**Background**

A home-appliance brand that sells only online needs an entry-level cordless robot vacuum with mop, for flats with hard floors and low rugs. Most of its returns come from transport damage, robots that get stuck under furniture, and moving parts choked with hair. Its dock, remote and adapter already exist and will be packed with the new robot.

**Goals**

- Vacuum and wet-wipe in one pass, right up to skirting boards.
- Run for 1.2 hours on a charge at 22 W, from a 14.4 V battery.
- Reach 1,000 Pa of suction with the inlet blocked.
- Drive at 0.25 m/s or faster.
- Hold at least 0.2 L of dust and 80 mL of water.
- Cross 10 mm door strips when vacuuming without the mop.
- Touch furniture without marking it, and stay off stairs.

**Constraints**

- The body must pass between chair legs 340 mm apart and under furniture 90 mm high. Soft parts that reach beyond the body are not counted.
- Mass: 2.5 kg at most, dry.
- It must carry 5 kg resting anywhere on its top, and survive 0.8 m drops in its carton.
- The owner must be able to clean or replace wearing parts and the battery with no more than one screwdriver.
- The dock has two contacts 80 mm apart, which meet the underside about 50 mm behind the nose. The adapter gives 19 V through a 5.5 × 2.1 mm plug. Dock and remote signal by 38 kHz infrared.
- Safety to IEC 60335-2-2.
- 60,000 a year, at a factory cost of about €40.

# The design

### What the flat asks for

Energy comes first: 22 W × 1.2 h = 26.4 Wh. Four 18650 cells in series give 14.4 V × 2 Ah = 28.8 Wh, so there is little to spare.

The worst wheel load is 5 kg set down at the top plate's edge, outside one wheel: 49 N × (130 + 116.5) / 233 = 52 N. With half the robot's 2.2 kg, that makes about 63 N. The worst drive load is a 10 mm door strip. A wheel of 32.5 mm radius meets its edge 23.5 mm ahead of the axle, so with all the weight on two wheels each needs 10.8 N × 23.5 mm = 0.25 N m.

### Filling a low disc

| Choice | Taken | Alternative, and why it loses |
|---|---|---|
| Pick-up | Two side brushes and a plain suction mouth | A driven roller at about 3 W needs 25 W × 1.2 h = 30 Wh, more than the pack holds, plus another gearbox |
| Fan | 46 mm impeller, axis level, behind the bin | A 60 mm one makes the 53 mm casing 14 mm taller and the robot 95 mm high |
| Battery | On edge between mouth and nose caster | In the tail, its 190 g moves the centre of mass back by 0.19 × 171 / 2.2 = 15 mm and unloads the caster |
| Water feed | Felt wick | A pump costs money and power. Under 6 mm of water a bare hole drips only above about 5 mm, and then it pours |

The wheels stand just behind the centre, 233 mm apart. Bin, mouth and battery lie between and ahead of them. The tank hangs under the tail.

### Keeping two tyres on the floor

Each gear case is also the suspension arm, 50 mm long. The motor lies on the pivot axis, so its leads only twist. The arm drops 26°, which lowers the wheel 22 mm. A tension spring of about 10.7 N pulls a 30 mm horn: 10.7 × 30 / 50 = 6.4 N at each tyre. With the wheels just off their upper stops, at a friction of 0.6, the pair grips with 7.7 N; the pull eases as they drop. The cloth drags with about 2 N.

Three gear stages, 12:48, 12:48 and 12:45, give 60:1. The motor's 5,400 rpm becomes 90 rpm, or 0.31 m/s. Its constant is about (12 V − 0.25 A × 10 Ω) / 565 rad/s = 17 mN m/A. Limited to 0.64 A, with about a fifth lost in the gears, it gives 0.5 N m, twice what the door strip needs.

The 4 mm axle runs in two sintered bushes. The tyre's middle is 10 mm outside the middle of the outer bush, so the 63 N case bends the axle to 63 × 10 / 6.1 mm³ = 103 MPa, about half the 200 MPa or so at which annealed 304 yields. A post under the top shell ends 0.2 mm above each wheel housing, so a weight on top goes down through the roof and gear case to the wheel, past the housing's screws.

### From the skirting board to the bin

Each brush turns at 150 rpm through 30:1 and reaches 70 mm. Its tips pass about 44 mm outside the body. On the inside they pass ahead of the mouth and overlap its width by 14 mm.

The mouth is 75 × 12 mm. At an estimated 5 L/s the air moves at 5.5 m/s there and 9 m/s in the throat. A soft scraper 0.6 mm off the floor stops what the air misses. The duct and the screw heads beside it end 10.5 mm up, to clear door strips; a skirt moulded on the scraper closes the mouth's front and sides down to 7 mm, and bends when a strip meets it.

The fan motor is wound for 17,500 rpm, so the impeller's tips run at π × 0.046 × 292 = 42 m/s. Half of 1.2 × 42² is 1,060 Pa; at 16,500 rpm it would be only 950 Pa. Foam gaskets, squeezed by a quarter, seal the bin's ports and still let it lift out.

### Wetting a cloth evenly

Four felt teeth are squeezed through the tank's floor and press on the cloth. The cloth hangs on three strips of foam-backed hook tape: 1,500 mm² × 2 kPa = 3 N of pressure. Four magnet pairs hold the tank.

### Walls, stairs and the dock

The half-ring bumper slides 4 mm against one leaf spring, and two switches tell left from right. A soft strip 1.8 mm proud touches upright furniture first, except at the very sides. One infrared board design serves six places: three look down near the front rim and three look out through windows. Two hooded receivers give the dock's bearing.

### Pieces at 60,000 a year

Moulds pay back at this volume. They ask for even walls, mostly of 2 to 3 mm, 1° of draft, 0.6° on ribs and bosses, and slides where openings face sideways.

| Pieces | Material | Process |
|---|---|---|
| Chassis, wheel housings, fan casing, battery door | PC-ABS V0, since they surround motors and cells | Injection moulding |
| Top shell, lid, trim, bumper, duct, tank | ABS | Injection moulding; trim painted |
| Bin, windows, lenses | PC | Injection moulding |
| Gear cases, wheel hubs | PBT-GF30, stiff at the shafts | Injection moulding |
| Gears | Acetal and PA6, alternating in the wheel drives | Injection moulding |
| Motor pinions, one design for all four drive motors | Brass C360 | Turned, hobbed |
| Axles, caster stem | Stainless 304 | Cold formed, grooves turned |
| Tyres, buffer strip, scraper | TPE | Injection moulding |
| Brush hubs | TPU | Moulded over the tufts |
| Check flap, tank plug | Silicone | Pressed |
| Leaf spring; charging pads | Stainless 301; brass C260 | Stamped |
| Gaskets; wick; cloth | Foam; felt; felt with a looped back | Die-cut; the cloth's edge is bound |

Motors, cells, switches, bushes, magnets, filter element and screws are bought.

### Leads, assembly and cleaning

One main board lies over the battery, with keyed sockets round three edges. The power panel and charging pads have 2.5 mm pitch and the other sockets 2 mm, so no sensor plug fits either of those two. The pack has no lead; it plugs on to blades under the board. The bumper's loom lies in a hairpin about 175 mm long, so it can be plugged in with the bumper held in front of the body.

Gearboxes, fan and caster are built aside. Caster, duct and wheel modules go into the chassis, then brush drives, fan, bumper retainer and board. The top shell closes it with six screws from below. Bumper, battery, brushes and mop follow.

The bin, filters and cloth come out by hand, and the caster pulls out. Each brush has one screw and the battery door four.

### Against the brief

| Target | Verdict |
|---|---|
| 340 mm gap | Met: 301.5 mm long over the buffer strip, 300 mm wide |
| 90 mm height | Met: 81.2 mm at the receiver cap |
| 2.5 kg | Met: 2.2 kg |
| 14.4 V, 22 W | Voltage met. Power to be measured: fan 0.85 A, wheels 0.5 A and brushes 0.12 A make 21.2 W; logic adds about 0.7 W, which leaves 0.1 W. If wheels or brushes draw more, the fan must be throttled further |
| 1.2 h | Not shown, even with new cells: 28.8 / 22 = 1.3 h leaves 8% for cut-off and load. Ageing soon uses the margin, so the pack needs 18650 cells of more than the model's 2 Ah |
| 1,000 Pa | To be tested: the estimate is 0.6 × 42² = 1,060 Pa, with the fan motor wound for 17,500 rpm. Throttled to 0.85 A, it cleans on the same power |
| 0.25 m/s | Met: 0.31 m/s |
| 0.2 L dust, 80 mL water | Met by volume: 0.22 L ahead of the filters, about 100 mL. How full the bin packs before dust hinders its flap is to be tested |
| Up to skirting boards | Vacuuming: reach met, pick-up to be tested. Wiping: missed, the cloth ends about 47 mm inside the body's sides. It needs springy wings that reach past those sides to the board; their wetting, drag and clearance to the tyres in turns are still to be worked out and tested |
| 10 mm strips | To be tested on strips of every width. The caster is down again when the mouth reaches strips narrower than about 55 mm, and a duct 7 mm off the floor would hit them. Duct and screw heads therefore end at 10.5 mm, 10.5 − 10 = 0.5 mm clear, and only the soft skirt and scraper touch. The skirt's front folds back under the duct's rim, where it is about 1.1 mm thick, so it must squeeze or lift the body by 1.1 − 0.5 = 0.6 mm; whether the tyres overcome that drag is part of the test. Ramps beside the caster lift the nose and torque suffices, but the tyre must grip a 46° edge with its lugs: friction alone would have to be tan 46° = 1.04, not 0.6. If they don't hook it, they must be made deeper |
| Furniture | To be tested. If the bare ABS at the very sides leaves marks, the soft strip must reach round them |
| Getting stuck, hair | To be tested. The bumper's lip stands 1.1 mm above the body behind it, so that a low edge meets it first. Brushes and caster come off to be freed of hair, but the wheels don't; if it gathers on their axles, they need guards |
| Stairs | To be tested going forward. Missed in reverse: no sensor looks down at the tail. Two more infrared boards must watch the floor there and stop it. On the front ones' circle of 134 mm radius they would reach 134 + 4.5 = 138.5 mm and cut into the fan room's wall, which starts at 137 mm. Their places, and a way past the fan for their leads, are still to be worked out. The model that follows has neither these boards nor the mop's wings; its release waits for both |
| 5 kg on top, carton drops | To be tested; the carton's cushions are still to be designed |
| Owner's upkeep | Met for brushes, scraper, caster, filters and cloth, with one screwdriver: the 2.2 and 2.6 mm screws are bought with the same cross recess. Battery to be tested: a ribbon held under the pack's sleeve pulls it off its blades, since a screwdriver used to pry can pierce a cell. Missed for the wick, which is welded into the tank, and the tyres, which need the body opened. The tank is sold as a spare with its wick; the buyer is asked whether a workshop may fit tyres |
| Dock, adapter, remote | Fit met: pads 80 mm apart, 52 mm behind the nose; jack 5.5 × 2.1. Signals to be tested |
| IEC 60335-2-2 | To be tested |
| €40 | Not costed, which must be done before release. The plain mouth, the wick, the shared pinion and the shared sensor board serve it |

Trade-offs, some of them still open:

- Without a roller, rugs are cleaned less well than hard floor; pick-up from low ones is to be tested.
- The wick has no valve, so the tank must come off when the robot parks. A rimmed mat for the dock is packed with the robot, since a forgotten tank can leave a puddle to slip on; whether the mop crosses its rim and the pads still meet the dock's contacts is to be tested. The hazard remains until the tank gets a shut-off for parking, which the model lacks.
- The mop also has to come off before door strips.
- The power switch cuts the drives but not the charger.
- Each brush drive has one stage of acetal on acetal, because one gear design serves two places in it. Its noise and wear are to be tested; if they are too high, the upper of the two gears must be made in PA6.

design.py (build123d, millimetres) builds the pieces and their assembly, and ends with product, the parts list, where each made piece names the folder of its shop programs. Its other words: bodies: what moves as one, the first standing still; joins: how the copies of a body hold; joints: a tree, each at 0 in the pose drawn; stops: copies that meet at the end of a range; couples: gears, screws, belts and cables; followers: pushed along until they touch; rolls: how it runs on the floor; springs: their two ends; cables: drawn only; order: each copy with the way it comes from, and how far; show: about six seconds of the product at work; along: threaded on before the wire is fixed; bends: pressed aside as the other moves; limbs: a latch, tab or flap that bends as part of its piece; carries: the load of its use; yearly: how many are made in a year; spec: the ratings, loads, sizes and flows of such a product; drives: what moves each axis. Part 1 of 4:

FILE: design.py
"""Round robot vacuum with mop. x is forward, y to the left, z up; the origin is on the floor under the top plate's middle."""
import functools
import math

from build123d import *


WALL = 2
DRAFT = 1
LIGHT_DRAFT = 0.6  # ribs, bosses and deep pockets
SIDES = (1, -1)  # left, right
PILOT = {1.7: 1.4, 2.2: 1.8, 2.6: 2.15, 2.9: 2.4}  # holes for thread-forming screws
CLEAR = {2.2: 2.5, 2.6: 2.9, 2.9: 3.2}
BOSS_D = {1.7: 3.6, 2.2: 4.6, 2.6: 5.6, 2.9: 6.2}

# Top shell, plate, trim, lid and button
TOP = 77.5
DECK = 75  # the face that the plate lies on
SHELL_WALL = 2.8
SEAM = 32  # where white meets black
BODY_R = 147
SKIN_DRAFT = 1.5
END_EDGE_R = 0.8  # where the shell ends at the bumper
SHOULDER = [(146, 63, 30), (138.8, TOP, 12.5)]  # radius, height and rounding of its two bends
PLATE_R = 130
NOTCH_X, NOTCH_R, NOTCH_BLEND = 136.5, 17, 12
LEDGE_Z, LEDGE_W = (69.5, 71.2), 5.5  # floor of the gap to the bumper
TRIM_R, TRIM_FLAT, TRIM_W = 93.3, 75.5, 7
LID_R, LID_FLAT = 85.7, 67.6
TRAY_Z, TRAY_UNDER = DECK - 3, DECK - 3 - SHELL_WALL  # floor of the recess under the lid
LID_PIVOT = (74, 73.25)  # x, z
GOOSENECK_Y, GOOSENECK_W, GOOSENECK_T, STUB_D, STUB_L = 31.5, 16, 3, 3.2, 3
HINGE_CUP_X, HINGE_CUP_Z, HINGE_CUP_WALL = (63.8, 76.4), 63.4, 1.5  # closed pockets for the hinge arms keep spills off the board
LID_RIB_Z, LID_RIB_R = 73.6, LID_R - 1.5  # the rib lets the latch be pushed 1.5; it trips at 1
LID_OPEN = 95
LATCH_X, LATCH_SIZE = -74, (9, 8)
BUTTON_X, BUTTON_SIZE, BEZEL_W = 91.3, (24.5, 25.5), 1.5
BUTTON_STROKE, BUTTON_PLAY, BUTTON_FOOT, BUTTON_STOP = 0.25, 0.2, DECK - 1.6, 0.9
PORT_ANGLE, PORT_W, PORT_TOP = -115.5, 26, 57
PANEL_FIN_Y, PANEL_FIN_Z = 8, 55.5
PILLARS = [(x, s * y) for x, y in ((68.5, 78), (-68, 103), (-115, 42)) for s in SIDES]
PILLAR_JOINT = 40
PLATE_PEGS = [(x, s * y) for x, y in ((100, 55), (-20, 112)) for s in SIDES] + [(-112, 0)]
TRIM_PEGS = [(0, 91), (0, -91), (-91, 0), (73, 0)]
PEG_D = 2
DECK_RIB_R, DECK_RIB_Z, DECK_RIB_ANGLES = (93, 104, 115, 127), 62.5, (130, 140, 150, 170, 180, 190, 210, 220, 230)
LEG = (121.5, 40.3, 2.3, 8)  # x, y, thickness and width of the legs that keep the bumper down
WHEEL_POST = (-6, 98.5)  # carries a weight on the lid straight down to the wheel's stop

# Bumper, drawn about its own centre
BUMPER_X, BUMPER_R, BUMPER_END = 3, 150, 3.5
BUMPER_TOP, BUMPER_SHOULDER = 78.1, 14
LIP_Z, LIP_IN, LIP_OUT = 79, 134, 139.5
LIP_FOOT_R, LIP_EDGE_R = 0.8, 0.5
CAP_X, CAP_D, CAP_H, CAP_HOLE = 133.3, 17.5, 2.2, 13
CAP_T, PIT_R, RECEIVER_Z = 1.1, 4.2, LIP_Z - 3  # the lens under the cap
DOCK_Y, DOCK_X, HOOD_SIZE, HOOD_X = 21, 137, (9, 10), (133.5, 143)  # the two receivers that steer it on to the dock
NOSE_R, NOSE_BLEND = 11.3, 16
WINDOW_PITCH, WINDOW_Z, WINDOW_BEVEL_R = 54.8, (51.5, 68), 148.2
WINDOW_W = {-WINDOW_PITCH: 129, 0: 135, WINDOW_PITCH: 129}  # by their angle from the nose
WINDOW_ANGLES = list(WINDOW_W)
STRIP_Z, STRIP_T, STRIP_ANGLE = (36.3, 47.3), 1.8, 81
STRIP_MID = sum(STRIP_Z) / 2
BARBS, BARB_SIZE = {0: (-90, -51, 0, 51, 90), 90: (-75, -30), -90: (30, 75)}, (5, 2.4)  # by the way they point, their places across it
RETAINER_ANGLES, RETAINER_SCREW_R = [s * a for a in (27, 62, 87) for s in SIDES], 145.2
RETAINER_BOSS_Z = 42
RETAINER_Z, RETAINER_IN = 24.5, 142
SLIDE_Z = 29.8  # underside of the retainer's flange
SKID_ANGLE = 72.5
BUMP_TRAVEL, BUMP_YAW = 4, 0.8
GUIDE_X, GUIDE_Y, GUIDE_D = 27, 135, 5.2
BUMP_SWITCH, BUMP_REST = (16, 135.2, 33), 10  # place, and the lever's slope while the bumper is forward
NOSE_STOP = (129.2, 28)  # x of the retainer's edge, y of the ribs that stop it
LEAF_X, LEAF_T, LEAF_Z, LEAF_KNEE, LEAF_ARM, LEAF_ANGLE, LEAF_BEND_R = 140.5, 0.4, (34, 42), 12, 34, 4.3, 1.6
LEAF_TAB_Z, LEAF_TAB_W, LEAF_TAB_END, LEAF_SCREWS = 44, 17, 116.5, [(121, s * 4) for s in SIDES]

# Chassis
BASE_Z = 14
FLOOR_T = 3
FLOOR_Z = BASE_Z + FLOOR_T
FLAT_R, RIM_SLOPE = 118, 0.42
FRONT_R = 141.5
EXHAUST_Y, EXHAUST_W, EXHAUST_R = range(58, 91, 8), 3.5, (113, 134)
BAFFLE, BAFFLE_R, BAFFLE_TOP = [(-38.2, 52.5), (-50, 52.5), (-62, 94.5), (-101, 94.5)], 140, 62  # walls of the fan's room
FAN_RIB = (-139, -64, 22, 42)  # from x, to x, y, top
CROSS_RIBS = [(-72, 22, 78, 34), (-103, -22, 52, 34), (-118, -22, 52, 34), (-28, 62, 77, 31), (-8, 62, 77, 31)]  # x, from y, to y, top
CLIFF_R, CLIFF_ANGLES, CLIFF_Z, LENS_SIZE, LENS_T = 134, (-66, 0, 66), 28, (8.6, 14), 1.1
SHADE = (6, 6.4, 2)
IR_BOARD, IR_HOLE_Y, IR_BOARD_X = (9, 26, 1), 10, 139.9
BAY_X, BAY_Y, BAY_TOP, BAY_WALL = (60.7, 81.7), 67.7, 55.8, 2.5
DOOR_SCREWS = [(x, s * y) for x, y in ((56.2, 43), (86.2, 47)) for s in SIDES]
PACK_SOCKET_AT, BLADE_PITCH = (71.2, 16), 2.5  # the pack plugs on to three blades under the main board as it goes in; it has no lead
PACK, PACK_SOCKET, BLADE = (19.5, 134, 37.5), (9, 7, 3.2), (0.6, 4, 4.5)
PAD_AT, PAD_SIZE, PAD_T, PAD_TAB_W, PAD_BEND_R, PAD_FOLD = (103, 40), 15, 0.4, 5, 0.5, 3
PAD_TAB_H = FLOOR_T + PAD_FOLD - 2 * PAD_BEND_R + math.pi / 2 * (PAD_BEND_R + PAD_T / 2)  # before it is folded
BOARD_X, BOARD_Y, BOARD_Z, BOARD_T, BOARD_CORNER = (40, 116), 50, 59.5, 1.6, 10
START_SWITCH_TOP = BOARD_Z + BOARD_T + 9.5
BOARD_SCREWS = [(62.6, s * 15) for s in SIDES]
BOARD_PILLARS = [(100, s * 13) for s in SIDES]
COVER_Z, COVER_T, COVER_SEAT = 67.3, 1.8, 62.3  # the cover over the main board
BEEPER_AT, SOUND_SLOT, SOUND_PITCH = (90.5, -26), (2, 10), 3.6  # under the board, over three slots in the floor
SOCKET_SIZES = {2: (8, 5.5), 2.5: (11.5, 6)}  # by pitch: depth and height
POWER_SOCKETS = ("panel", "pads")  # 2.5 mm pitch, so that no other plug fits them; the rest have 2
SOCKETS = {  # round the main board's edge: ways, place, heading
    "fan": (2, 47, BOARD_Y, 90), "left wheel": (6, 62, BOARD_Y, 90), "left cliff": (3, 89, BOARD_Y, 90), "left brush": (2, 100, BOARD_Y, 90),
    "panel": (4, 48, -BOARD_Y, -90), "right wheel": (6, 65, -BOARD_Y, -90), "right cliff": (3, 89, -BOARD_Y, -90), "right brush": (2, 100, -BOARD_Y, -90),
    "left bump": (2, BOARD_X[1], 29, 0), "pads": (2, BOARD_X[1], 19, 0), "bumper": (9, BOARD_X[1], 2, 0), "front cliff": (3, BOARD_X[1], -15.5, 0), "right bump": (2, BOARD_X[1], -29, 0)}
MAGNETS, MAGNET_SIZE = [(x, s * 45) for x in (-5, -85) for s in SIDES], (8, 3)
TANK_PEGS, TANK_PEG_D = [(-25, s * 66) for s in SIDES], 4
PANEL_X, PANEL_SCREW, PANEL_FOOT_Z, PANEL_Z, PANEL_Y = 140, (133, -16.5), 31, 45, 6.4

# Caster
CASTER_X, CASTER_WELL_R, CASTER_ROOF, STEM_TOP = 107, 20, 31, 39
STEM_GROOVE_Z, STEM_GROOVE, STEM_CORD = STEM_TOP + 0.05, (3.2, 1.7), 0.7  # for the O-ring, which seals nothing: it springs out over the socket as a catch, and the caster pulls out by hand
SKID_Y, SKID = 23.5, [(104, 15), (107, 5, 2), (112, 5, 4), (136, 16.5, 4), (138, 23.4)]  # (x, z) of the ramps that lift the nose on to a sill
TRAIL, ROLLER_R, ROLLER_W = 6, 10, 20
CUP_R, CUP_RIM_Z, CUP_HUB_Z, STEM_D = 18.8, 13, (21.8, 28.8), 4

# Wheel modules. Their pieces are drawn from the motor's face on the pivot, z along the axles.
WHEEL_R, WHEEL_W, RIM_R, LUGS, RIM_KEYS = 32.5, 17, 28.5, 24, 12
PIVOT_X, MODULE_Y = 44, 86
FINE, COARSE, PINION_TEETH, SHIFT, BACKLASH = 0.5, 0.7, 12, 0.3, 0.09  # modules of the teeth
WHEEL_TEETH = (48, 48, 45)
WHEEL_MODULES = (FINE, FINE, COARSE)
SHAFTS = [-sum(m * (PINION_TEETH + z) / 2 for m, z in zip(WHEEL_MODULES[:k], WHEEL_TEETH)) for k in range(4)]
ARM = -SHAFTS[3]
DROP = 26  # degrees
CASE_R, CASE_DEPTH = (15, 19.2), 18.3  # round the pivot, round the axle
JOURNAL_D, TRUNNION_D = 28.2, 7
CASE_SCREWS, SUNK_SCREW, SUNK_DEPTH = [(-34.5, s * 14.8) for s in SIDES], (9, 0), 2.2
HORN_L, HORN_W, HORN_T = 30, 8, 3.5
DROP_SWITCH_X, DROP_STOP_X, DROP_STOP_D = -36, -46, 4  # from the pivot, with the wheel hanging
GEAR_Z, GEAR_W = (3.3, 7.8, 12.3), (4, 4, 5.5)  # the three large wheels
PIN_D, PINION_Z, PINION_W, PINION_BORE, PINION_LEAD = 2, 3, 5, 1.98, 0.2
PIN_SEAT, PIN_FIT, PIN_HOLE = 1.92, 1.98, 2.05  # for the knurled pins; for the gears' pins, pressed into the case and slipped into the cover
GEAR_PIN, GEAR_PIN_Z, BRUSH_PIN, LEAD_IN = 20, (-1, 1), 18, 0.4
AXLE_D, AXLE_Z, AXLE_FLAT, AXLE_KNURL, CLIP_Z = 3.96, (2.7, 37), (25, 1.2), (9, 17), 35.1
CLIP_GROOVE, CLIP_GAP = (3.2, 0.65), 8.5
HUB_Z, WEB_Z = 22, 33
MOTOR_D, WHEEL_MOTOR_L, BRUSH_MOTOR_L = 24.4, 31, 12.3
MOTOR_SCREW, MOTOR_BOSS = 8.5, 6.45  # 370 can motor: two M3 holes 17 apart
BRUSH_MOTOR_SCREW, BRUSH_MOTOR_BOSS = 8, 6.15  # 300 can motor: two M2 holes 16 apart
ENCODER_D, ENCODER_T, MOTOR_TAB = 22, 1.2, 8.5
ARM_BAY, WHEEL_BAY = (-27.5, 60, 78, 107.1), (-41, 34, 107, 126.5)  # x0, x1, y0, y1 inside the housing
ROOF_Z, ARCH_Z = WHEEL_R + CASE_R[1], 66.8
HOUSING_SCREWS = [(67, 100), (-34.5, 84), (10, 71)]
HOUSING_PEGS, HOUSING_PEG_D = [(67, 93), (-34.5, 91)], 2.4  # they line up the two halves of the pivot's bearings
HOUSING_EARS = [(57, 70.5, 89.5, 103.5), (-38, -24, 80.5, 94.5), (6.5, 17, 67.5, 82)]  # x0, x1, y0, y1
SPRING_POST_X, SPRING_POST_D, HORN_HOLE, SPRING_D, SPRING_WIRE = -25, 5, 3, 7, 0.8
SPRING_Y, SPRING_Z = MODULE_Y + HORN_T / 2, WHEEL_R + HORN_L
SPRING_POST_TOP = SPRING_Z + SPRING_D / 2 + 0.5
BRACE_Z = (SPRING_Z - SPRING_D / 2 - 0.8, ROOF_Z + WALL + 0.5)  # top of the post's brace, at the post and at the horn's slot
SPRING_ENDS = (SPRING_POST_X - SPRING_POST_D / 2, PIVOT_X - HORN_HOLE / 2)  # where its hooks bear: behind the post and in the horn's hole

# Side brushes; their drives are and are drawn from the brush's axis, x toward the motor
BRUSH_AT, BRUSH_HEADING = (86, 93), -62.7
BRUSH_TEETH = (36, 36, 40)
BRUSH_SHAFTS = [sum(FINE * (PINION_TEETH + z) / 2 for z in BRUSH_TEETH[k:]) for k in range(4)]  # motor first
BRUSH_CASE_Z, BRUSH_CASE_R, BRUSH_LUGS = (25.8, 42), 12.8, (-15.8, BRUSH_SHAFTS[0] + 15.8)
BRUSH_GEAR_Z, BRUSH_GEAR_W, BRUSH_PINION_W = (36.3, 32.3, 28.3), 3.5, 4.2
BRUSH_SHAFT_D, DRIVE_SQUARE, HUB_R, BRUSH_HUB_Z = 7, 4.9, 9, (13, 18.5)
ARM_OFFSET, ARM_ROOT, ARM_SLOPE = 6, (4, 15.6), 15
TUFT_BEND = 3.6  # the floor lifts the tips by 3; their curve is drawn as one kink
SLEEVE, TUFT, TUFT_START = (21, 6.4, 4), (53, 4.6, 2), 14  # length, width, height
BRUSH_POSE = {1: -13, -1: -44}
RECESS = [(13, 20), (25, BASE_Z)]

# Air path
DUCT_X, DUCT_Y, DUCT_Z, DUCT_ROOF = (29.5, 45), 39, (10.5, 57), (42, 30)  # it clears a door strip of 10
DUCT_THROAT = (42.6, 30.6, 25)
DUCT_SCREWS = [(39, s * 45.5) for s in SIDES]
SCRAPER_SCREWS = [(21.5, y) for y in (-25, 0, 25)] + [(52, s * 16) for s in SIDES]
BLADE_X, SCRAPER_T, CLAMP_T, COLLAR_D = 27.4, 1, 1.6, 6.4
SKIRT_T, SKIRT_Z = 1.2, 7
CLAMP_Z = BASE_Z - 0.85 * SCRAPER_T
CLAMP_SEAT = CLAMP_Z - CLAMP_T + 1.1  # the screws' heads are sunk, so that they clear a door strip too
INLET_Y, INLET_Z = 24, (36, 53)
BIN_X, BIN_Y, BIN_Z, BIN_WALL, BIN_CORNER = (-38, 27.5), 60, (22, 66), 2, 6  # 0.3 litre
CATCH_W, CATCH_Z, CATCH_T, CATCH_BARB = 12, (46, 51), 1.3, 0.8  # the cover's toe, on the right
CLASP_W, CLASP_T, CLASP_TIP = 18, 1.4, (BIN_Y + 4.8, 47)  # its thumb clasp, on the left: y and z of the flared end
NIB_W, NIB_Z, NIB_H = 10, (54, 57.5), 1.1  # on the bin, for the clasp
WELL_TOP = 58
BIN_RIBS = [(-34, 14, s * y) for y in (12.5, 34) for s in SIDES]  # from x, to x, y; the bin stands on them
OUTLET_Y, OUTLET_Z = 40, (29, 57)
FILTER, MESH_T, GAUZE_T, FILTER_TAB = (11, 90, 38.5), 2, 0.2, (20, 9)
FILTER_X = BIN_X[0] + BIN_WALL + 2.45
FILTER_FRONT = FILTER_X + FILTER[0] + MESH_T + 0.1
FLAP_STUD_Y, FLAP_STUD_Z, FLAP_STUD_D, STUD_SINK = 18, 59.5, 2.6, 0.9
HANDLE_PIVOT, HANDLE_Y, HANDLE_L, HANDLE_W, HANDLE_T, HANDLE_EYE = (-5, 70.4), 36, 24, 6, 3.2, 4.4
GASKET_T, GASKET_WEB = 3, 3
FAN_X, FAN_Z = -60, 43  # the motor's face; the fan's pieces are drawn from there, z forward
FAN_HALF, SCROLL_R, SCROLL_DEPTH, INLET_HALF, EYE_D = (39.5, 26.5), 24.8, 16, 48, 24
TONGUE, TONGUE_R, VOLUTE_R, VOLUTE_WALL = 40, 24.5, 31, 1.7  # each volute widens from 1.5 at its tongue to 8.6 at its outlet
GUARD_X, GUARD_W, FAN_SCREW_SEAT = 4.1, 1.4, 1.5
OUTLET_SEAT = SCROLL_DEPTH + 4
FAN_SCREWS = [(s * x, s * y) for x, y in ((-30, 21), (-36.4, 3)) for s in SIDES]
FAN_FOOT, FAN_FOOT_Z = (-49.5, 43.5), 24
IMPELLER_D, SHROUD_R, IMPELLER_Z, BLADES = 46, 23.9, (4.4, 5.8, 12.8), 7
FAN_SHAFT_D, FAN_SHAFT_END = 2.3, 9
FAN_MOTOR_D, FAN_MOTOR_L, FAN_MOTOR_SCREW = 27.7, 37.8, 8
RING_X, RING_D, RING_W = -88, 34, 8

# Mop
TANK_Z, TANK_WALL, TANK_R, TANK_STEP, TANK_NOSE = 3.7, 2, 118, -46, (8, 72)
CLOTH_T = 2
# The cloth floats 1.7 under the tank on three strips of hook tape with a soft foam back; squeezed 0.5, they press it down with 3 N in all
HOOK_X, HOOK, HOOK_RECESS = (1, -56, -94), (5, 100, 3), 0.8
FILLER_AT, FILLER_D, PLUG_SINK = (-100, 0), 12, 1.8
PLUG_TAB, PLUG_TETHER, FINGER_DISH = (9, 19), (4, 22), (21, 18, 4.5)  # width and reach of each; the dish's place, diameter and depth
WICK_AT, WICK, DRIP_Y = (-20, 0), (3, 90, 3), (-36, -12, 12, 36)  # a comb on edge: thickness, length and height of its back
WICK_TOOTH, WICK_TIP_Z, DRIP_SLOT, DRIP_TAPER = 3, CLOTH_T - 0.5, 2.6, 10  # its teeth are squeezed through the tank's floor and press on the cloth
TANK_RIBS = [(-60, 8, 92), (-75, 8, 80), (-36, 8, 62)]  # x, from y, to y; they carry the top and calm the water

# Bought switches
SWITCH_PITCH, SWITCH_HOLE, SWITCH_PEG, SWITCH_T = 6.5, 2, 1.94, 5.8
SWITCH_HINGE, SWITCH_REACH, LEVER_T = (-5.4, 5.3), 10.8, 0.3
SWITCH_LIFT, SWITCH_PRESSED, SWITCH_STOP = 27, 10, 2  # slopes of the lever; it switches at 18, and is pressed 1.5 mm past that, 1.5 short of its stop
ROCKER_CUT, ROCKER_TILT = (8.5, 13.5), 11


# Outlines and features that many pieces share

def tan(degrees):
    return math.tan(math.radians(degrees))


def polar(radius, degrees):
    return radius * math.cos(math.radians(degrees)), radius * math.sin(math.radians(degrees))


def outline(points, radius=0):
    """A polygon; a point's third number, or else radius, rounds its corner."""
    area = sum(a[0] * b[1] - b[0] * a[1] for a, b in zip(points, points[1:] + points[:1]))
    with BuildSketch() as sketch:
        Polygon(*[p[:2] for p in (points if area > 0 else points[::-1])], align=None)
        for p in points:
            if r := (p[2] if len(p) > 2 else radius):
                fillet(sketch.vertices().sort_by_distance((*p[:2], 0))[0], r)
    return sketch.face()


def rect(x0, x1, y0, y1, radius=0):
    return outline([(x0, y0), (x1, y0), (x1, y1), (x0, y1)], radius)


def centred(length, width, radius=0, at=(0, 0)):
    return rect(at[0] - length / 2, at[0] + length / 2, at[1] - width / 2, at[1] + width / 2, radius)


def discs(d, *points):
    return [Face(Wire.make_circle(d / 2, Plane((x, y, 0)))) for x, y in points or [(0, 0)]]


def slot(a, b, width):
    with BuildSketch() as sketch:
        with Locations(((a[0] + b[0]) / 2, (a[1] + b[1]) / 2)):
            SlotCenterToCenter(math.dist(a, b), width, rotation=math.degrees(math.atan2(b[1] - a[1], b[0] - a[0])))
    return sketch.face()


def merged(faces, less=()):
    with BuildSketch() as sketch:
        add(faces)
        if less:
            add(less, mode=Mode.SUBTRACT)
    return list(sketch.faces())


def prisms(faces, z0, z1, draft=0, plane=Plane.XY):
    """Outlines drawn out from z0 to z1 over the plane; the draft narrows them on the way."""
    solids = []
    for face in faces if isinstance(faces, list) else [faces]:
        solid = Solid.extrude(face.moved(Pos(0, 0, z0)), (0, 0, z1 - z0))
        if draft:
            walls = [f for f in solid.faces() if abs(f.normal_at().Z) < 0.5]
            solid = solid.draft(walls, Plane((0, 0, z0), z_dir=(0, 0, z1 - z0)), draft)
        solids.append(solid.moved(plane.location))
    return solids


def pad(faces, z0, z1, draft=0, plane=Plane.XY):
    add(prisms(faces, z0, z1, draft, plane))


def pocket(faces, z0, z1, draft=0, plane=Plane.XY):
    add(prisms(faces, z0, z1, draft, plane), mode=Mode.SUBTRACT)


def pilots(screw, points, z0, z1):
    """Cored holes for thread-forming screws that enter at z0."""
    pocket(discs(PILOT[screw], *points), z0, z1, LIGHT_DRAFT)


def lead_in(d, points, z, way, size=LEAD_IN):
    """A chamfer on the mouths of holes that enter at z and run that way."""
    add([Solid.make_cone(d / 2 + size, d / 2 - 0.1, size + 0.1, Plane((x, y, z), z_dir=(0, 0, way))) for x, y in points], mode=Mode.SUBTRACT)


def turned(profile, angle=360, start=0):
    """A profile of (radius, height) points, revolved about z."""
    return Solid.revolve(outline(profile).moved(Rot(0, 0, start) * Plane.XZ.location), angle, Axis.Z)


def both_sides(faces):
    faces = faces if isinstance(faces, list) else [faces]
    return faces + [f.mirror(Plane.XZ) for f in faces]


def around(face, count, start=0):
    return [face.moved(Rot(0, 0, start + k * 360 / count)) for k in range(count)]


def mirrored(points):
    return [(x, s * y) for x, y in points for s in SIDES]


def lever_height(slope):
    """Of a microswitch's lever tip over the mounting holes."""
    return SWITCH_HINGE[1] + LEVER_T / 2 + polar(SWITCH_REACH, slope)[1]


ALONG_X = Plane.YZ  # outlines in (y, z), drawn out along x
ALONG_Y = Plane.XZ  # outlines in (x, z), drawn out along -y


def gear_outline(module, teeth, shift):
    """Involute teeth of 20 degrees; one tooth points along +x."""
    pitch = module * teeth / 2
    base, tip, root = pitch * math.cos(math.radians(20)), pitch + module * (1 + shift), pitch - module * (1.25 - shift)
    half = (module * (math.pi / 2 + 2 * shift * tan(20)) - BACKLASH / 2) / (2 * pitch) + tan(20) - math.radians(20)
    start = max(base, root)
    flank = [(r, math.degrees(half - math.tan(math.acos(base / r)) + math.acos(base / r))) for r in (start, (start + tip) / 2, tip)]
    edges, step = [], 360 / teeth
    for k in range(teeth):
        rising, falling = ([polar(r, k * step + way * a) for r, a in flank] for way in (-1, 1))
        gap = [falling[0], polar(start, (k + 1) * step - flank[0][1])]
        if root < base:
            gap[1:1] = [polar(root, k * step + flank[0][1]), polar(root, (k + 1) * step - flank[0][1])]
        edges += [Edge.make_three_point_arc(*rising), Edge.make_line(rising[2], falling[2]), Edge.make_three_point_arc(*falling[::-1])]
        edges += [Edge.make_line(a, b) for a, b in zip(gap, gap[1:])]
    return Face(Wire(edges))


# Top shell and what lies on it

def d_shape(radius, flat, corner=0.8):
    with BuildSketch() as sketch:
        Circle(radius)
        with Locations((flat + radius, 0)):
            Rectangle(2 * radius, 2 * radius, mode=Mode.SUBTRACT)
        fillet(sketch.vertices().group_by(Axis.X)[-1], corner)
    return sketch.face()


def plate_outline(inset=0):
    with BuildSketch() as sketch:
        Circle(PLATE_R - inset)
        add(discs(2 * (NOTCH_R + inset), (NOTCH_X, 0)), mode=Mode.SUBTRACT)
        fillet([v for v in sketch.vertices() if abs(v.Y) > 1], NOTCH_BLEND - inset)
    return sketch.face()


def cushion(inset=0):
    """The button's outline: four bulging sides and round corners."""
    a, b, bulge = BUTTON_SIZE[0] / 2 - inset, BUTTON_SIZE[1] / 2 - inset, 1.9
    corners = [(a - bulge, b - bulge), (bulge - a, b - bulge), (bulge - a, bulge - b), (a - bulge, bulge - b)]
    with BuildSketch() as sketch:
        with BuildLine():
            for k, middle in enumerate([(0, b), (-a, 0), (0, -b), (a, 0)]):
                ThreePointArc(corners[k], middle, corners[(k + 1) % 4])
        make_face()
        fillet(sketch.vertices(), 3.5 - inset)
    return sketch.face()


def shell_back(inset=0.0):
    """The top shell's round back as a solid, or the room inside it."""
    (r0, z0, f0), (r1, z1, f1) = SHOULDER
    ring = [(PLATE_R + 0.4, TOP), (PLATE_R + 0.3, DECK)] if not inset else [(PLATE_R + 2.3, TOP - inset), (PLATE_R + 2.1, DECK - inset)]
    with BuildPart() as back:
        add(turned([(0, SEAM), (BODY_R - inset, SEAM), (r0 - inset, z0 - inset * 0.3, f0 - inset), (r1 - inset * 0.6, z1 - inset, f1 - 1.8 * inset), *ring, (0, DECK - inset)]))
        pocket(rect(-inset, 160, -160, 160), SEAM, TOP + 1, -DRAFT)  # the gap to the bumper
        if not inset:
            fillet([e for e in back.faces().sort_by(Axis.X)[-1].edges() if abs(e.center().Y) > PLATE_R + 1], END_EDGE_R)
    return back.part


def deck_front(inset, start):
    return merged(plate_outline(inset), rect(-150, start, -150, 150))


def port_opening():
    w = PORT_W / 2
    return prisms(outline([(-w - 0.4, SEAM - 1), (w + 0.4, SEAM - 1), (w, PORT_TOP, 2), (-w, PORT_TOP, 2)]), PANEL_X - 2, BODY_R + 2, plane=window_plane(PORT_ANGLE))[0]


def hinge_cups(grow=0.0):
    (x0, x1), half = HINGE_CUP_X, GOOSENECK_W / 2 + 0.4 + grow
    return both_sides(rect(x0 - grow, x1 + grow, GOOSENECK_Y - half, GOOSENECK_Y + half))


def button_ears(width, grow):
    return merged([centred(width, BUTTON_SIZE[1] + grow), centred(BUTTON_SIZE[0] + grow, width)])[0]


def make_top_shell():
    px, pz = LID_PIVOT
    half = GOOSENECK_W / 2
    fins = [rect(PLATE_R + 1, PANEL_X - WALL, s * PANEL_FIN_Y - 1, s * PANEL_FIN_Y + 1).moved(Rot(0, 0, PORT_ANGLE)) for s in SIDES]
    with BuildPart() as room:
        add(shell_back(SHELL_WALL))
        pocket(fins, TOP, PANEL_FIN_Z, 0.55)  # they back the side panel against the plug's push
    with BuildPart() as shell:
        add(shell_back())
        pad(deck_front(0.4, -1.5), DECK, LEDGE_Z[0], -DRAFT)
        pad(deck_front(-LEDGE_W, 2), *LEDGE_Z)
        add(room.part, mode=Mode.SUBTRACT)
        pocket(merged(discs(2 * PLATE_R + 1.6), rect(-140, -5, -140, 140)), SEAM, LEDGE_Z[0], LIGHT_DRAFT)  # leaves the end walls
        pocket(deck_front(2.4, -5), LEDGE_Z[0], DECK - SHELL_WALL, DRAFT)
        pad(both_sides(merged([centred(*LEG[2:], at=LEG[:2]), centred(5, LEG[2], at=(LEG[0] + 2.5, LEG[1]))])), DECK - WALL, SEAM + 0.3, 0.55)
        # recess under the lid, with seats for its stubs
        pad(d_shape(TRIM_R - TRIM_W + WALL, TRIM_FLAT - TRIM_W + WALL), DECK - WALL, TRAY_UNDER)
        pad(both_sides(rect(px - 5, px + 4.2, GOOSENECK_Y - half - STUB_L - WALL, GOOSENECK_Y + half + STUB_L + WALL)), DECK - WALL, TRAY_UNDER)
        pad(hinge_cups(HINGE_CUP_WALL), TRAY_UNDER, HINGE_CUP_Z - HINGE_CUP_WALL, LIGHT_DRAFT)
        pocket(d_shape(TRIM_R - TRIM_W, TRIM_FLAT - TRIM_W), DECK, TRAY_Z)
        pocket(hinge_cups(), DECK, HINGE_CUP_Z, LIGHT_DRAFT)
        for s in SIDES:
            pocket(slot((px, pz), (px, TOP), STUB_D + 0.3), s * (GOOSENECK_Y - half - STUB_L - 0.3), s * (GOOSENECK_Y + half + STUB_L + 0.3), plane=ALONG_Y)
        # collar that guides the bin all round, with a channel for its clasp, so that it goes in one way only
        pad(well_outline(2.8), TRAY_UNDER, BAFFLE_TOP + 0.3, LIGHT_DRAFT)
        pad(merged(well_outline(2.7), rect(-50, BIN_X[0] + 8, -70, 70)), BAFFLE_TOP + 0.3, WELL_TOP + 1, LIGHT_DRAFT)
        pocket(well_outline(0.6), TRAY_Z, WELL_TOP, LIGHT_DRAFT)
        pocket(well_outline(1.3), TRAY_Z, TRAY_Z - 1, 35)  # lead-in
        pocket(rect(FAN_X - 1, FAN_X + SCROLL_DEPTH + WALL + 1, -INLET_HALF - 1, INLET_HALF + 1), TRAY_UNDER, FAN_Z + FAN_HALF[1] + 0.3)  # over the fan
        pocket(centred(*LATCH_SIZE, at=(LATCH_X, 0)), TRAY_Z, TRAY_UNDER)
        pad(button_ears(10, 3.4).moved(Pos(BUTTON_X, 0)), DECK - WALL, BUTTON_FOOT - BUTTON_STOP - WALL)  # stops under the button's ears
        pocket(cushion(BEZEL_W - 0.1).moved(Pos(BUTTON_X, 0)), DECK, TRAY_UNDER)
        pocket(button_ears(7, 0.2).moved(Pos(BUTTON_X, 0)), DECK, BUTTON_FOOT - BUTTON_STOP)
        pocket(discs(PEG_D + 0.2, *PLATE_PEGS, *TRIM_PEGS), DECK, TRAY_UNDER)
        # ribs under the back of the deck
        inner, *_, outer = DECK_RIB_R
        hoops = [face for r in DECK_RIB_R[1:] for face in merged(discs(2 * r + 2), [*discs(2 * r - 2), outline([(0, 0), polar(300, 129), (300, 0), polar(300, -129)])])]
        pad(merged(hoops + [rect(inner, outer, -1, 1).moved(Rot(0, 0, a)) for a in DECK_RIB_ANGLES]), DECK - WALL, DECK_RIB_Z, LIGHT_DRAFT)
        # screw pillars, cored from under the plate
        pad(discs(9.6, *PILLARS), DECK - WALL, PILLAR_JOINT + 10, LIGHT_DRAFT)
        pad(discs(BOSS_D[2.9] + 0.2, *PILLARS), PILLAR_JOINT + 10, PILLAR_JOINT, LIGHT_DRAFT)
        pocket(discs(6.4, *PILLARS), DECK, PILLAR_JOINT + 11.6, LIGHT_DRAFT)
        pilots(2.9, PILLARS, PILLAR_JOINT, PILLAR_JOINT + 12)
        pad(discs(9.6, *mirrored([WHEEL_POST])), DECK - WALL, ROOF_Z + WALL + 0.2, LIGHT_DRAFT)
        pocket(discs(6, *mirrored([WHEEL_POST])), DECK, ROOF_Z + 2 * WALL, LIGHT_DRAFT)
        # opening for the switch and the jack
        add(port_opening(), mode=Mode.SUBTRACT)
    return shell.part


def make_top_plate():
    with BuildPart() as plate:
        pad(plate_outline(), DECK, TOP)
        chamfer(plate.edges().group_by(Axis.Z)[-1], 0.4)
        pocket([d_shape(TRIM_R + 0.15, TRIM_FLAT + 0.15), cushion(-0.15).moved(Pos(BUTTON_X, 0))], DECK, TOP)
        pad(discs(PEG_D, *PLATE_PEGS), DECK, DECK - WALL)
    return plate.part


def make_lid_trim():
    outer, inner = d_shape(TRIM_R, TRIM_FLAT), d_shape(TRIM_R - TRIM_W, TRIM_FLAT - TRIM_W)
    with BuildPart() as trim:
        pad(outer, DECK, TOP + 0.2)
        chamfer(trim.edges().group_by(Axis.Z)[-1], 0.4)
        pocket(inner, DECK, TOP + 1)
        add(Solid.make_loft([inner.outer_wire().moved(Pos(0, 0, DECK + 1.3)), d_shape(TRIM_R - 1.5, TRIM_FLAT - 1.5).outer_wire().moved(Pos(0, 0, TOP + 0.25))]), mode=Mode.SUBTRACT)  # the face slopes down to the lid
        pad(discs(PEG_D, *TRIM_PEGS), DECK, DECK - WALL)
    return trim.part


def gooseneck(inner, outer):
    """The lid's hinge arm in (x, z): down from the lid's edge, round under the trim and up to the pivot."""
    px, pz = LID_PIVOT
    quarter = merged(discs(2 * outer, LID_PIVOT), [*discs(2 * inner, LID_PIVOT), rect(px - 20, px + 20, pz, pz + 20), rect(px, px + 20, pz - 20, pz + 20)])
    x0, x1, lean = px - 1.2, px - 1.2 + GOOSENECK_T, outer * tan(LIGHT_DRAFT)
    leg = outline([(x0, pz), (x0 - lean, pz - outer + 1), (px, pz - outer), (x1 - lean, pz - outer), (x1, pz)])
    return merged([*quarter, rect(px - outer, px - inner, pz, DECK + 0.5), leg, *discs(2.4, LID_PIVOT)])


def make_lid():
    reach = LID_PIVOT[0] - LID_FLAT
    with BuildPart() as lid:
        pad(d_shape(LID_R, LID_FLAT), DECK, TOP)
        chamfer(lid.edges().group_by(Axis.Z)[-1], 0.4)
        pad(merged(d_shape(LID_RIB_R, LID_FLAT - 1.5), d_shape(LID_RIB_R - 1.1, LID_FLAT - 2.6)), DECK, LID_RIB_Z)  # stiffening rib
        for s in SIDES:
            pad(gooseneck(reach, reach + GOOSENECK_T), s * (GOOSENECK_Y - GOOSENECK_W / 2), s * (GOOSENECK_Y + GOOSENECK_W / 2), plane=ALONG_Y)
            for end in SIDES:
                pad(discs(STUB_D, LID_PIVOT), s * GOOSENECK_Y + end * GOOSENECK_W / 2, s * GOOSENECK_Y + end * (GOOSENECK_W / 2 + STUB_L), plane=ALONG_Y)
    return lid.part


def make_button_bezel():
    with BuildPart() as bezel:
        pad(cushion(), DECK, TOP + 0.4)
        pocket(cushion(BEZEL_W), DECK, TOP + 0.4)
        chamfer(bezel.edges().group_by(Axis.Z)[-1], 0.4)
    return bezel.part


def make_button():
    with BuildPart() as button:
        pad(cushion(BEZEL_W + 0.2), BUTTON_FOOT, TOP + 0.3, LIGHT_DRAFT)
        fillet(button.edges().group_by(Axis.Z)[-1], 0.6)
        with Locations((0, 0, TOP - 0.4 + 70)):
            Sphere(70, rotation=(90, 0, 0), mode=Mode.SUBTRACT)  # dish for the finger
        pad(button_ears(6.4, -0.4), BUTTON_FOOT, DECK - BUTTON_PLAY)  # four ears under the bezel
        pocket(cushion(BEZEL_W + 1.5), BUTTON_FOOT, DECK)
        pad(discs(3), DECK, START_SWITCH_TOP, DRAFT)
    return button.part


# Bumper

@functools.cache
def bumper_skin(inset=0.0):
    """The bumper's outside as a full solid of revolution, or the face that lies so far inside it."""
    foot, top = BUMPER_R - inset, BUMPER_TOP - inset
    corner = foot - (top - SEAM) * tan(SKIN_DRAFT)
    return turned([(0, SEAM), (foot, SEAM), (corner, top, BUMPER_SHOULDER - inset), (0, top + 3)], start=180)


def lip_outline(radius, mode):
    """One edge of the raised lip, where it swells round the receiver cap."""
    with BuildSketch() as sketch:
        add(discs(2 * radius)[0].moved(Rot(0, 0, 180)))
        add(discs(2 * NOSE_R)[0].moved(Pos(CAP_X, 0) * Rot(0, 0, 180 * (mode == Mode.ADD))), mode=mode)
        fillet([v for v in sketch.vertices() if abs(v.Y) > 1], NOSE_BLEND)
    return sketch.face()


def window_outline(angle, inset=0.0, lap=0.0):
    return rect(inset - WINDOW_W[angle] / 2, WINDOW_W[angle] / 2 - inset, WINDOW_Z[0] + inset - lap, WINDOW_Z[1] - inset + lap, 1.5 - inset)


def window_plane(angle):
    return Plane(Rot(0, 0, angle) * ALONG_X.location)


def make_bumper():
    bosses = [polar(RETAINER_SCREW_R, a) for a in RETAINER_ANGLES]
    with BuildPart() as bumper:
        add(bumper_skin())
        pad(lip_outline(LIP_OUT, Mode.ADD), LIP_Z, LIP_Z - 12, -8)
        fillet([e for e in bumper.edges(Select.NEW) if e.center().Z < LIP_Z - LIP_EDGE_R], LIP_FOOT_R)
        fillet(bumper.faces().filter_by(Plane.XY).sort_by(Axis.Z)[-1].outer_wire().edges(), LIP_EDGE_R)
        add(bumper_skin(WALL), mode=Mode.SUBTRACT)
        pocket([lip_outline(LIP_IN, Mode.SUBTRACT), *discs(CAP_HOLE, (CAP_X, 0))], SEAM, TOP + 9)
        pocket(rect(-160, 160, -160, 160), LIP_Z, TOP + 9)
        pocket(rect(-160, BUMPER_END, -160, 160), SEAM, TOP + 9, -DRAFT)
        for angle in WINDOW_ANGLES:
            pocket(window_outline(angle), 125, 155, plane=window_plane(angle))
            r, z = WINDOW_BEVEL_R, WINDOW_Z[1] - 0.1
            half = math.degrees(math.asin((WINDOW_W[angle] / 2 - 1.5) / BUMPER_R))
            add(turned([(r, z), (r + 1, z + 1), (r + 1, z)], 2 * half, angle - half), mode=Mode.SUBTRACT)  # breaks the sharp upper edge
        for angle, places in BARBS.items():
            pocket([centred(*BARB_SIZE, at=(y, STRIP_MID)) for y in places], 110, 155, plane=window_plane(angle))
        pad([slot(polar(RETAINER_SCREW_R, a), polar(RETAINER_SCREW_R + 1.2, a), BOSS_D[2.6] - 0.2) for a in RETAINER_ANGLES], RETAINER_BOSS_Z, SEAM, LIGHT_DRAFT)
        pilots(2.6, bosses, SEAM, RETAINER_BOSS_Z - 1.5)
    return bumper.part


def sensor_window(angle):
    posts = [(s * IR_HOLE_Y, sum(WINDOW_Z) / 2) for s in SIDES]
    with BuildPart() as pane:
        pad(window_outline(angle, 0.15), 120, 155, plane=ALONG_X)
        add(bumper_skin(0.4), mode=Mode.INTERSECT)
    with BuildPart() as window:
        pad(window_outline(angle, 0.15, lap=1.6), 120, 155, plane=ALONG_X)  # flange behind the wall
        add(bumper_skin(WALL), mode=Mode.INTERSECT)
        add(pane.part)
        add(bumper_skin(WALL + 1.2), mode=Mode.SUBTRACT)
        pad(discs(BOSS_D[2.2], *posts), 147, IR_BOARD_X, LIGHT_DRAFT, ALONG_X)  # posts for the sensor board
        pocket(discs(PILOT[2.2], *posts), IR_BOARD_X, IR_BOARD_X + 6.3, plane=ALONG_X)
        if angle == 0:  # seats for the two hoods
            places = [(s * DOCK_Y, sum(WINDOW_Z) / 2) for s in SIDES]
            pad([centred(HOOD_SIZE[0] + 2.9, HOOD_SIZE[1] + 2.9, at=p) for p in places], HOOD_X[1] + 2.4, HOOD_X[1] - 1.5, DRAFT, ALONG_X)
            pocket([centred(HOOD_SIZE[0] + 0.1, HOOD_SIZE[1] + 0.1, at=p) for p in places], HOOD_X[1] - 1.5, HOOD_X[1], DRAFT, ALONG_X)
    return window.part


def make_front_window():
    return sensor_window(0)


def make_side_window():
    return sensor_window(WINDOW_PITCH)


def make_buffer_strip():
    z0, z1 = STRIP_Z
    r0, r1 = (BUMPER_R - (z - SEAM) * tan(SKIN_DRAFT) for z in STRIP_Z)
    crown = (r0 + r1) / 2 + STRIP_T
    with BuildPart() as strip:
        add(turned([(r0, z0), (crown - 0.2, z0, 0.7), (crown, STRIP_MID), (crown - 0.2, z1, 0.7), (r1, z1)], 2 * STRIP_ANGLE, -STRIP_ANGLE))
        for s in SIDES:  # round corners
            pocket(merged(rect(-s * 4, s, z0 - 1, z1 + 1), rect(-s * 10, 0, z0 - 0.01, z1 + 0.01, 2.5)), 145, 155, plane=window_plane(s * STRIP_ANGLE))
        for angle, places in BARBS.items():
            for y in places:
                w = BARB_SIZE[0] / 2 - 0.05
                far, near = (math.sqrt((crown - STRIP_T) ** 2 - v * v) for v in (y - w, y + w))
                behind = WALL * (crown - STRIP_T) / min(far, near) + 0.15
                barb = outline([(far + 0.5, y - w), (far - behind, y - w), (far - behind + 0.15 * (y < 0), y - w - 0.5), (far - behind - 1.4, y - w + 0.4),
                                (near - behind - 1.4, y + w - 0.4), (near - behind + 0.15 * (y > 0), y + w + 0.5), (near - behind, y + w), (near + 0.5, y + w)])
                pad(barb.moved(Rot(0, 0, angle)), STRIP_MID - BARB_SIZE[1] / 2 + 0.05, STRIP_MID + BARB_SIZE[1] / 2 - 0.05)
    return strip.part


def make_receiver_cap():
    with BuildPart() as cap:
        z = CAP_H - CAP_T
        add(turned([(0, CAP_H), (CAP_D / 2, CAP_H, 0.7), (CAP_D / 2, z), (PIT_R + 1.9, z), (PIT_R + 1.9, z - 0.4), (PIT_R + 0.9, z - 0.4), (PIT_R + 0.9, z), (0, z)]))
    return cap.part


def make_receiver_lens():
    """A level beam from any side enters its rim, and the conical pit reflects it down on the receiver.."""
    z, r, seat = CAP_H - CAP_T, CAP_HOLE / 2 - 0.05, RECEIVER_Z - LIP_Z
    with BuildPart() as lens:
        add(turned([(0, seat + 1), (0.6, seat + 1), (PIT_R, z), (CAP_D / 2, z), (CAP_D / 2, 0), (r, 0), (r - 0.1, seat - 2), (r - 1.4, seat - 2), (r - 1.5, seat), (0, seat)]))
        pocket(merged(discs(2 * PIT_R + 4), discs(2 * PIT_R + 1.6)), z, z - 0.5)  # centres the cap
    return lens.part


def make_receiver_hood():
    """Drawn from the receiver's face."""
    back, front = (x - DOCK_X for x in HOOD_X)
    with BuildPart() as hood:
        pad(centred(*HOOD_SIZE, 0.5), back, front, LIGHT_DRAFT)
        pocket(centred(6.2, 7.2), 0, back, -LIGHT_DRAFT)
        pocket(centred(5, 6), 0, front, -LIGHT_DRAFT)
    return hood.part


def make_bumper_retainer():
    outer, gx = BUMPER_R - 0.1, GUIDE_X - BUMPER_X
    stop, paddle = NOSE_STOP[0] - BUMPER_X, BUMP_SWITCH[0] - lever_height(BUMP_REST) - BUMPER_X
    with BuildPart() as retainer:
        add(turned([(RETAINER_IN, SEAM), (outer, SEAM), (outer - 0.4, RETAINER_Z - 2.5), (outer - 1.9, RETAINER_Z - 2.5), (outer - 2, SLIDE_Z), (RETAINER_IN, SLIDE_Z)], start=180))
        with BuildPart(mode=Mode.SUBTRACT):  # leaves a skid outside each side's cliff sensor
            pad(discs(320), RETAINER_Z, RETAINER_Z - 3)
            for angle in (-SKID_ANGLE, SKID_ANGLE):
                pocket(outline([(-19, RETAINER_Z + 0.3), (19, RETAINER_Z + 0.3), (13, RETAINER_Z - 2.6, 6), (-13, RETAINER_Z - 2.6, 6)]), 140, 155, plane=window_plane(angle))
        pocket(rect(-160, BUMPER_END, -160, 160), SEAM, RETAINER_Z - 3, -DRAFT)
        # guide tabs, plates under the top shell's legs, and paddles that let go of the switches on a bump
        pad(both_sides(outline([(gx - 4.5, 143), (gx - 4.5, GUIDE_Y - 5.3, 3), (gx + 10, GUIDE_Y - 5.3, 3), (gx + 10, 143)])), SLIDE_Z, SEAM)
        pad(both_sides(outline([(117, 35.4), (117, 45, 2), (124, 45, 2), (120, 79), (131, 68), (138, 45), (142, 20), (stop, 20), (stop, 35.4)])), SLIDE_Z, SEAM)
        pad(both_sides(rect(paddle - 1.8, paddle, BUMP_SWITCH[1], RETAINER_IN + 1)), SLIDE_Z, SEAM)
        pad(both_sides(rect(paddle - 1.8, paddle, BUMP_SWITCH[1], RETAINER_IN)), SEAM, BUMP_SWITCH[2] + SWITCH_T, LIGHT_DRAFT)
        pocket(both_sides(slot((gx + 0.15, GUIDE_Y), (gx + BUMP_TRAVEL - 0.15, GUIDE_Y), GUIDE_D + 0.4)), SLIDE_Z, SEAM)
        pocket(discs(CLEAR[2.6], *[polar(RETAINER_SCREW_R, a) for a in RETAINER_ANGLES]), SLIDE_Z, SEAM)
    return retainer.part


def make_leaf_spring():
    """Drawn from the rear face of its middle.."""
    t, r, (z0, z1) = LEAF_T, LEAF_BEND_R, LEAF_Z
    top, end = LEAF_TAB_Z + t, LEAF_TAB_END - LEAF_X
    (dy, dx), (ny, nx) = polar(LEAF_ARM, LEAF_ANGLE), polar(t, LEAF_ANGLE + 90)
    knee = LEAF_KNEE - t * tan(LEAF_ANGLE / 2)
    half = [(0, LEAF_KNEE, r + t), (dx, LEAF_KNEE + dy), (dx + nx, LEAF_KNEE + dy + ny), (t, knee, r)]
    with BuildPart() as leaf:
        pad(outline(half + [(x, -y, *rest) for x, y, *rest in half[::-1]]), z0, z1)
        pad(outline([(0, z1), (t, z1), (t, top, r + t), (end, top), (end, top - t), (0, top - t, r)]), -LEAF_TAB_W / 2, LEAF_TAB_W / 2, plane=ALONG_Y)
        pocket(discs(CLEAR[2.6], *[(x - LEAF_X, y) for x, y in LEAF_SCREWS]), top - t, top)
    return leaf.part


# Chassis and what closes its underside

def underside(radius):
    return BASE_Z + max(0, radius - FLAT_R) * RIM_SLOPE


def under_dish(lift=0.0):
    """What lies below the dish's underside, or below a face so much higher."""
    knee = FLAT_R - 0.2 * lift
    return turned([(0, 0), (170, 0), (170, underside(170) + 0.2 * lift), (knee, BASE_Z + lift), (0, BASE_Z + lift)], start=180)

def floor_at(x, y):
    """Height of a point WALL above the floor's underside, where blind holes end."""
    (r0, z0), (r1, z1) = RECESS
    dome = z0 - max(0, math.dist((x, abs(y)), BRUSH_AT) - r0) * (z0 - z1) / (r1 - r0)
    return max(underside(math.hypot(x, y)), dome) + WALL


def brush_frame(side):
    return Pos(BRUSH_AT[0], side * BRUSH_AT[1]) * Rot(0, 0, side * BRUSH_HEADING)


def cliff_frame(angle):
    return Rot(0, 0, angle) * Pos(CLIFF_R, 0)


def placed(frame, points):
    return [tuple((frame * Pos(*p)).position)[:2] for p in points]


def bay_outline(bay, grow=0.0):
    return rect(bay[0] - grow, bay[1] + grow, bay[2] - grow, bay[3] + grow)


def housing_outline(grow=0.0):
    return merged([bay_outline(ARM_BAY, grow), bay_outline(WHEEL_BAY, grow)])


def pivot_seats(side):
    """The bearing holes of one suspension arm; chassis and wheel housing each have half of them."""
    at, y0, y1 = (PIVOT_X, WHEEL_R), ARM_BAY[2], ARM_BAY[3]
    return [*prisms(discs(JOURNAL_D + 0.4, at), -side * (y0 - 3), -side * (y0 + 1), plane=ALONG_Y),
            *prisms(discs(TRUNNION_D + 0.4, at), -side * (y1 - 1), -side * (y1 + 3), plane=ALONG_Y)]


def door_outline(grow=0.0):
    ears = [slot(p, (sum(BAY_X) / 2, p[1]), 6.8 + 2 * grow) for p in DOOR_SCREWS]
    return merged([rect(BAY_X[0] + 0.25 - grow, BAY_X[1] - 0.25 + grow, 0.25 - grow - BAY_Y, BAY_Y - 0.25 + grow, 1.5 + grow), *ears])


def duct_outline(grow=0.0):
    return rect(DUCT_X[0] - grow, DUCT_X[1] + grow, -DUCT_Y - grow, DUCT_Y + grow)


def baffle_outline():
    return outline([(x, y + 1.4) for x, y in BAFFLE[:1]] + [(x + 1.1, y + 1.4) for x, y in BAFFLE[1:3]] + [(x, y + s * 1.4) for x, y in BAFFLE[3:] for s in SIDES]
                   + [(x - 1.1, y - 1.4) for x, y in BAFFLE[2:0:-1]] + [(x, y - 1.4) for x, y in BAFFLE[:1]])
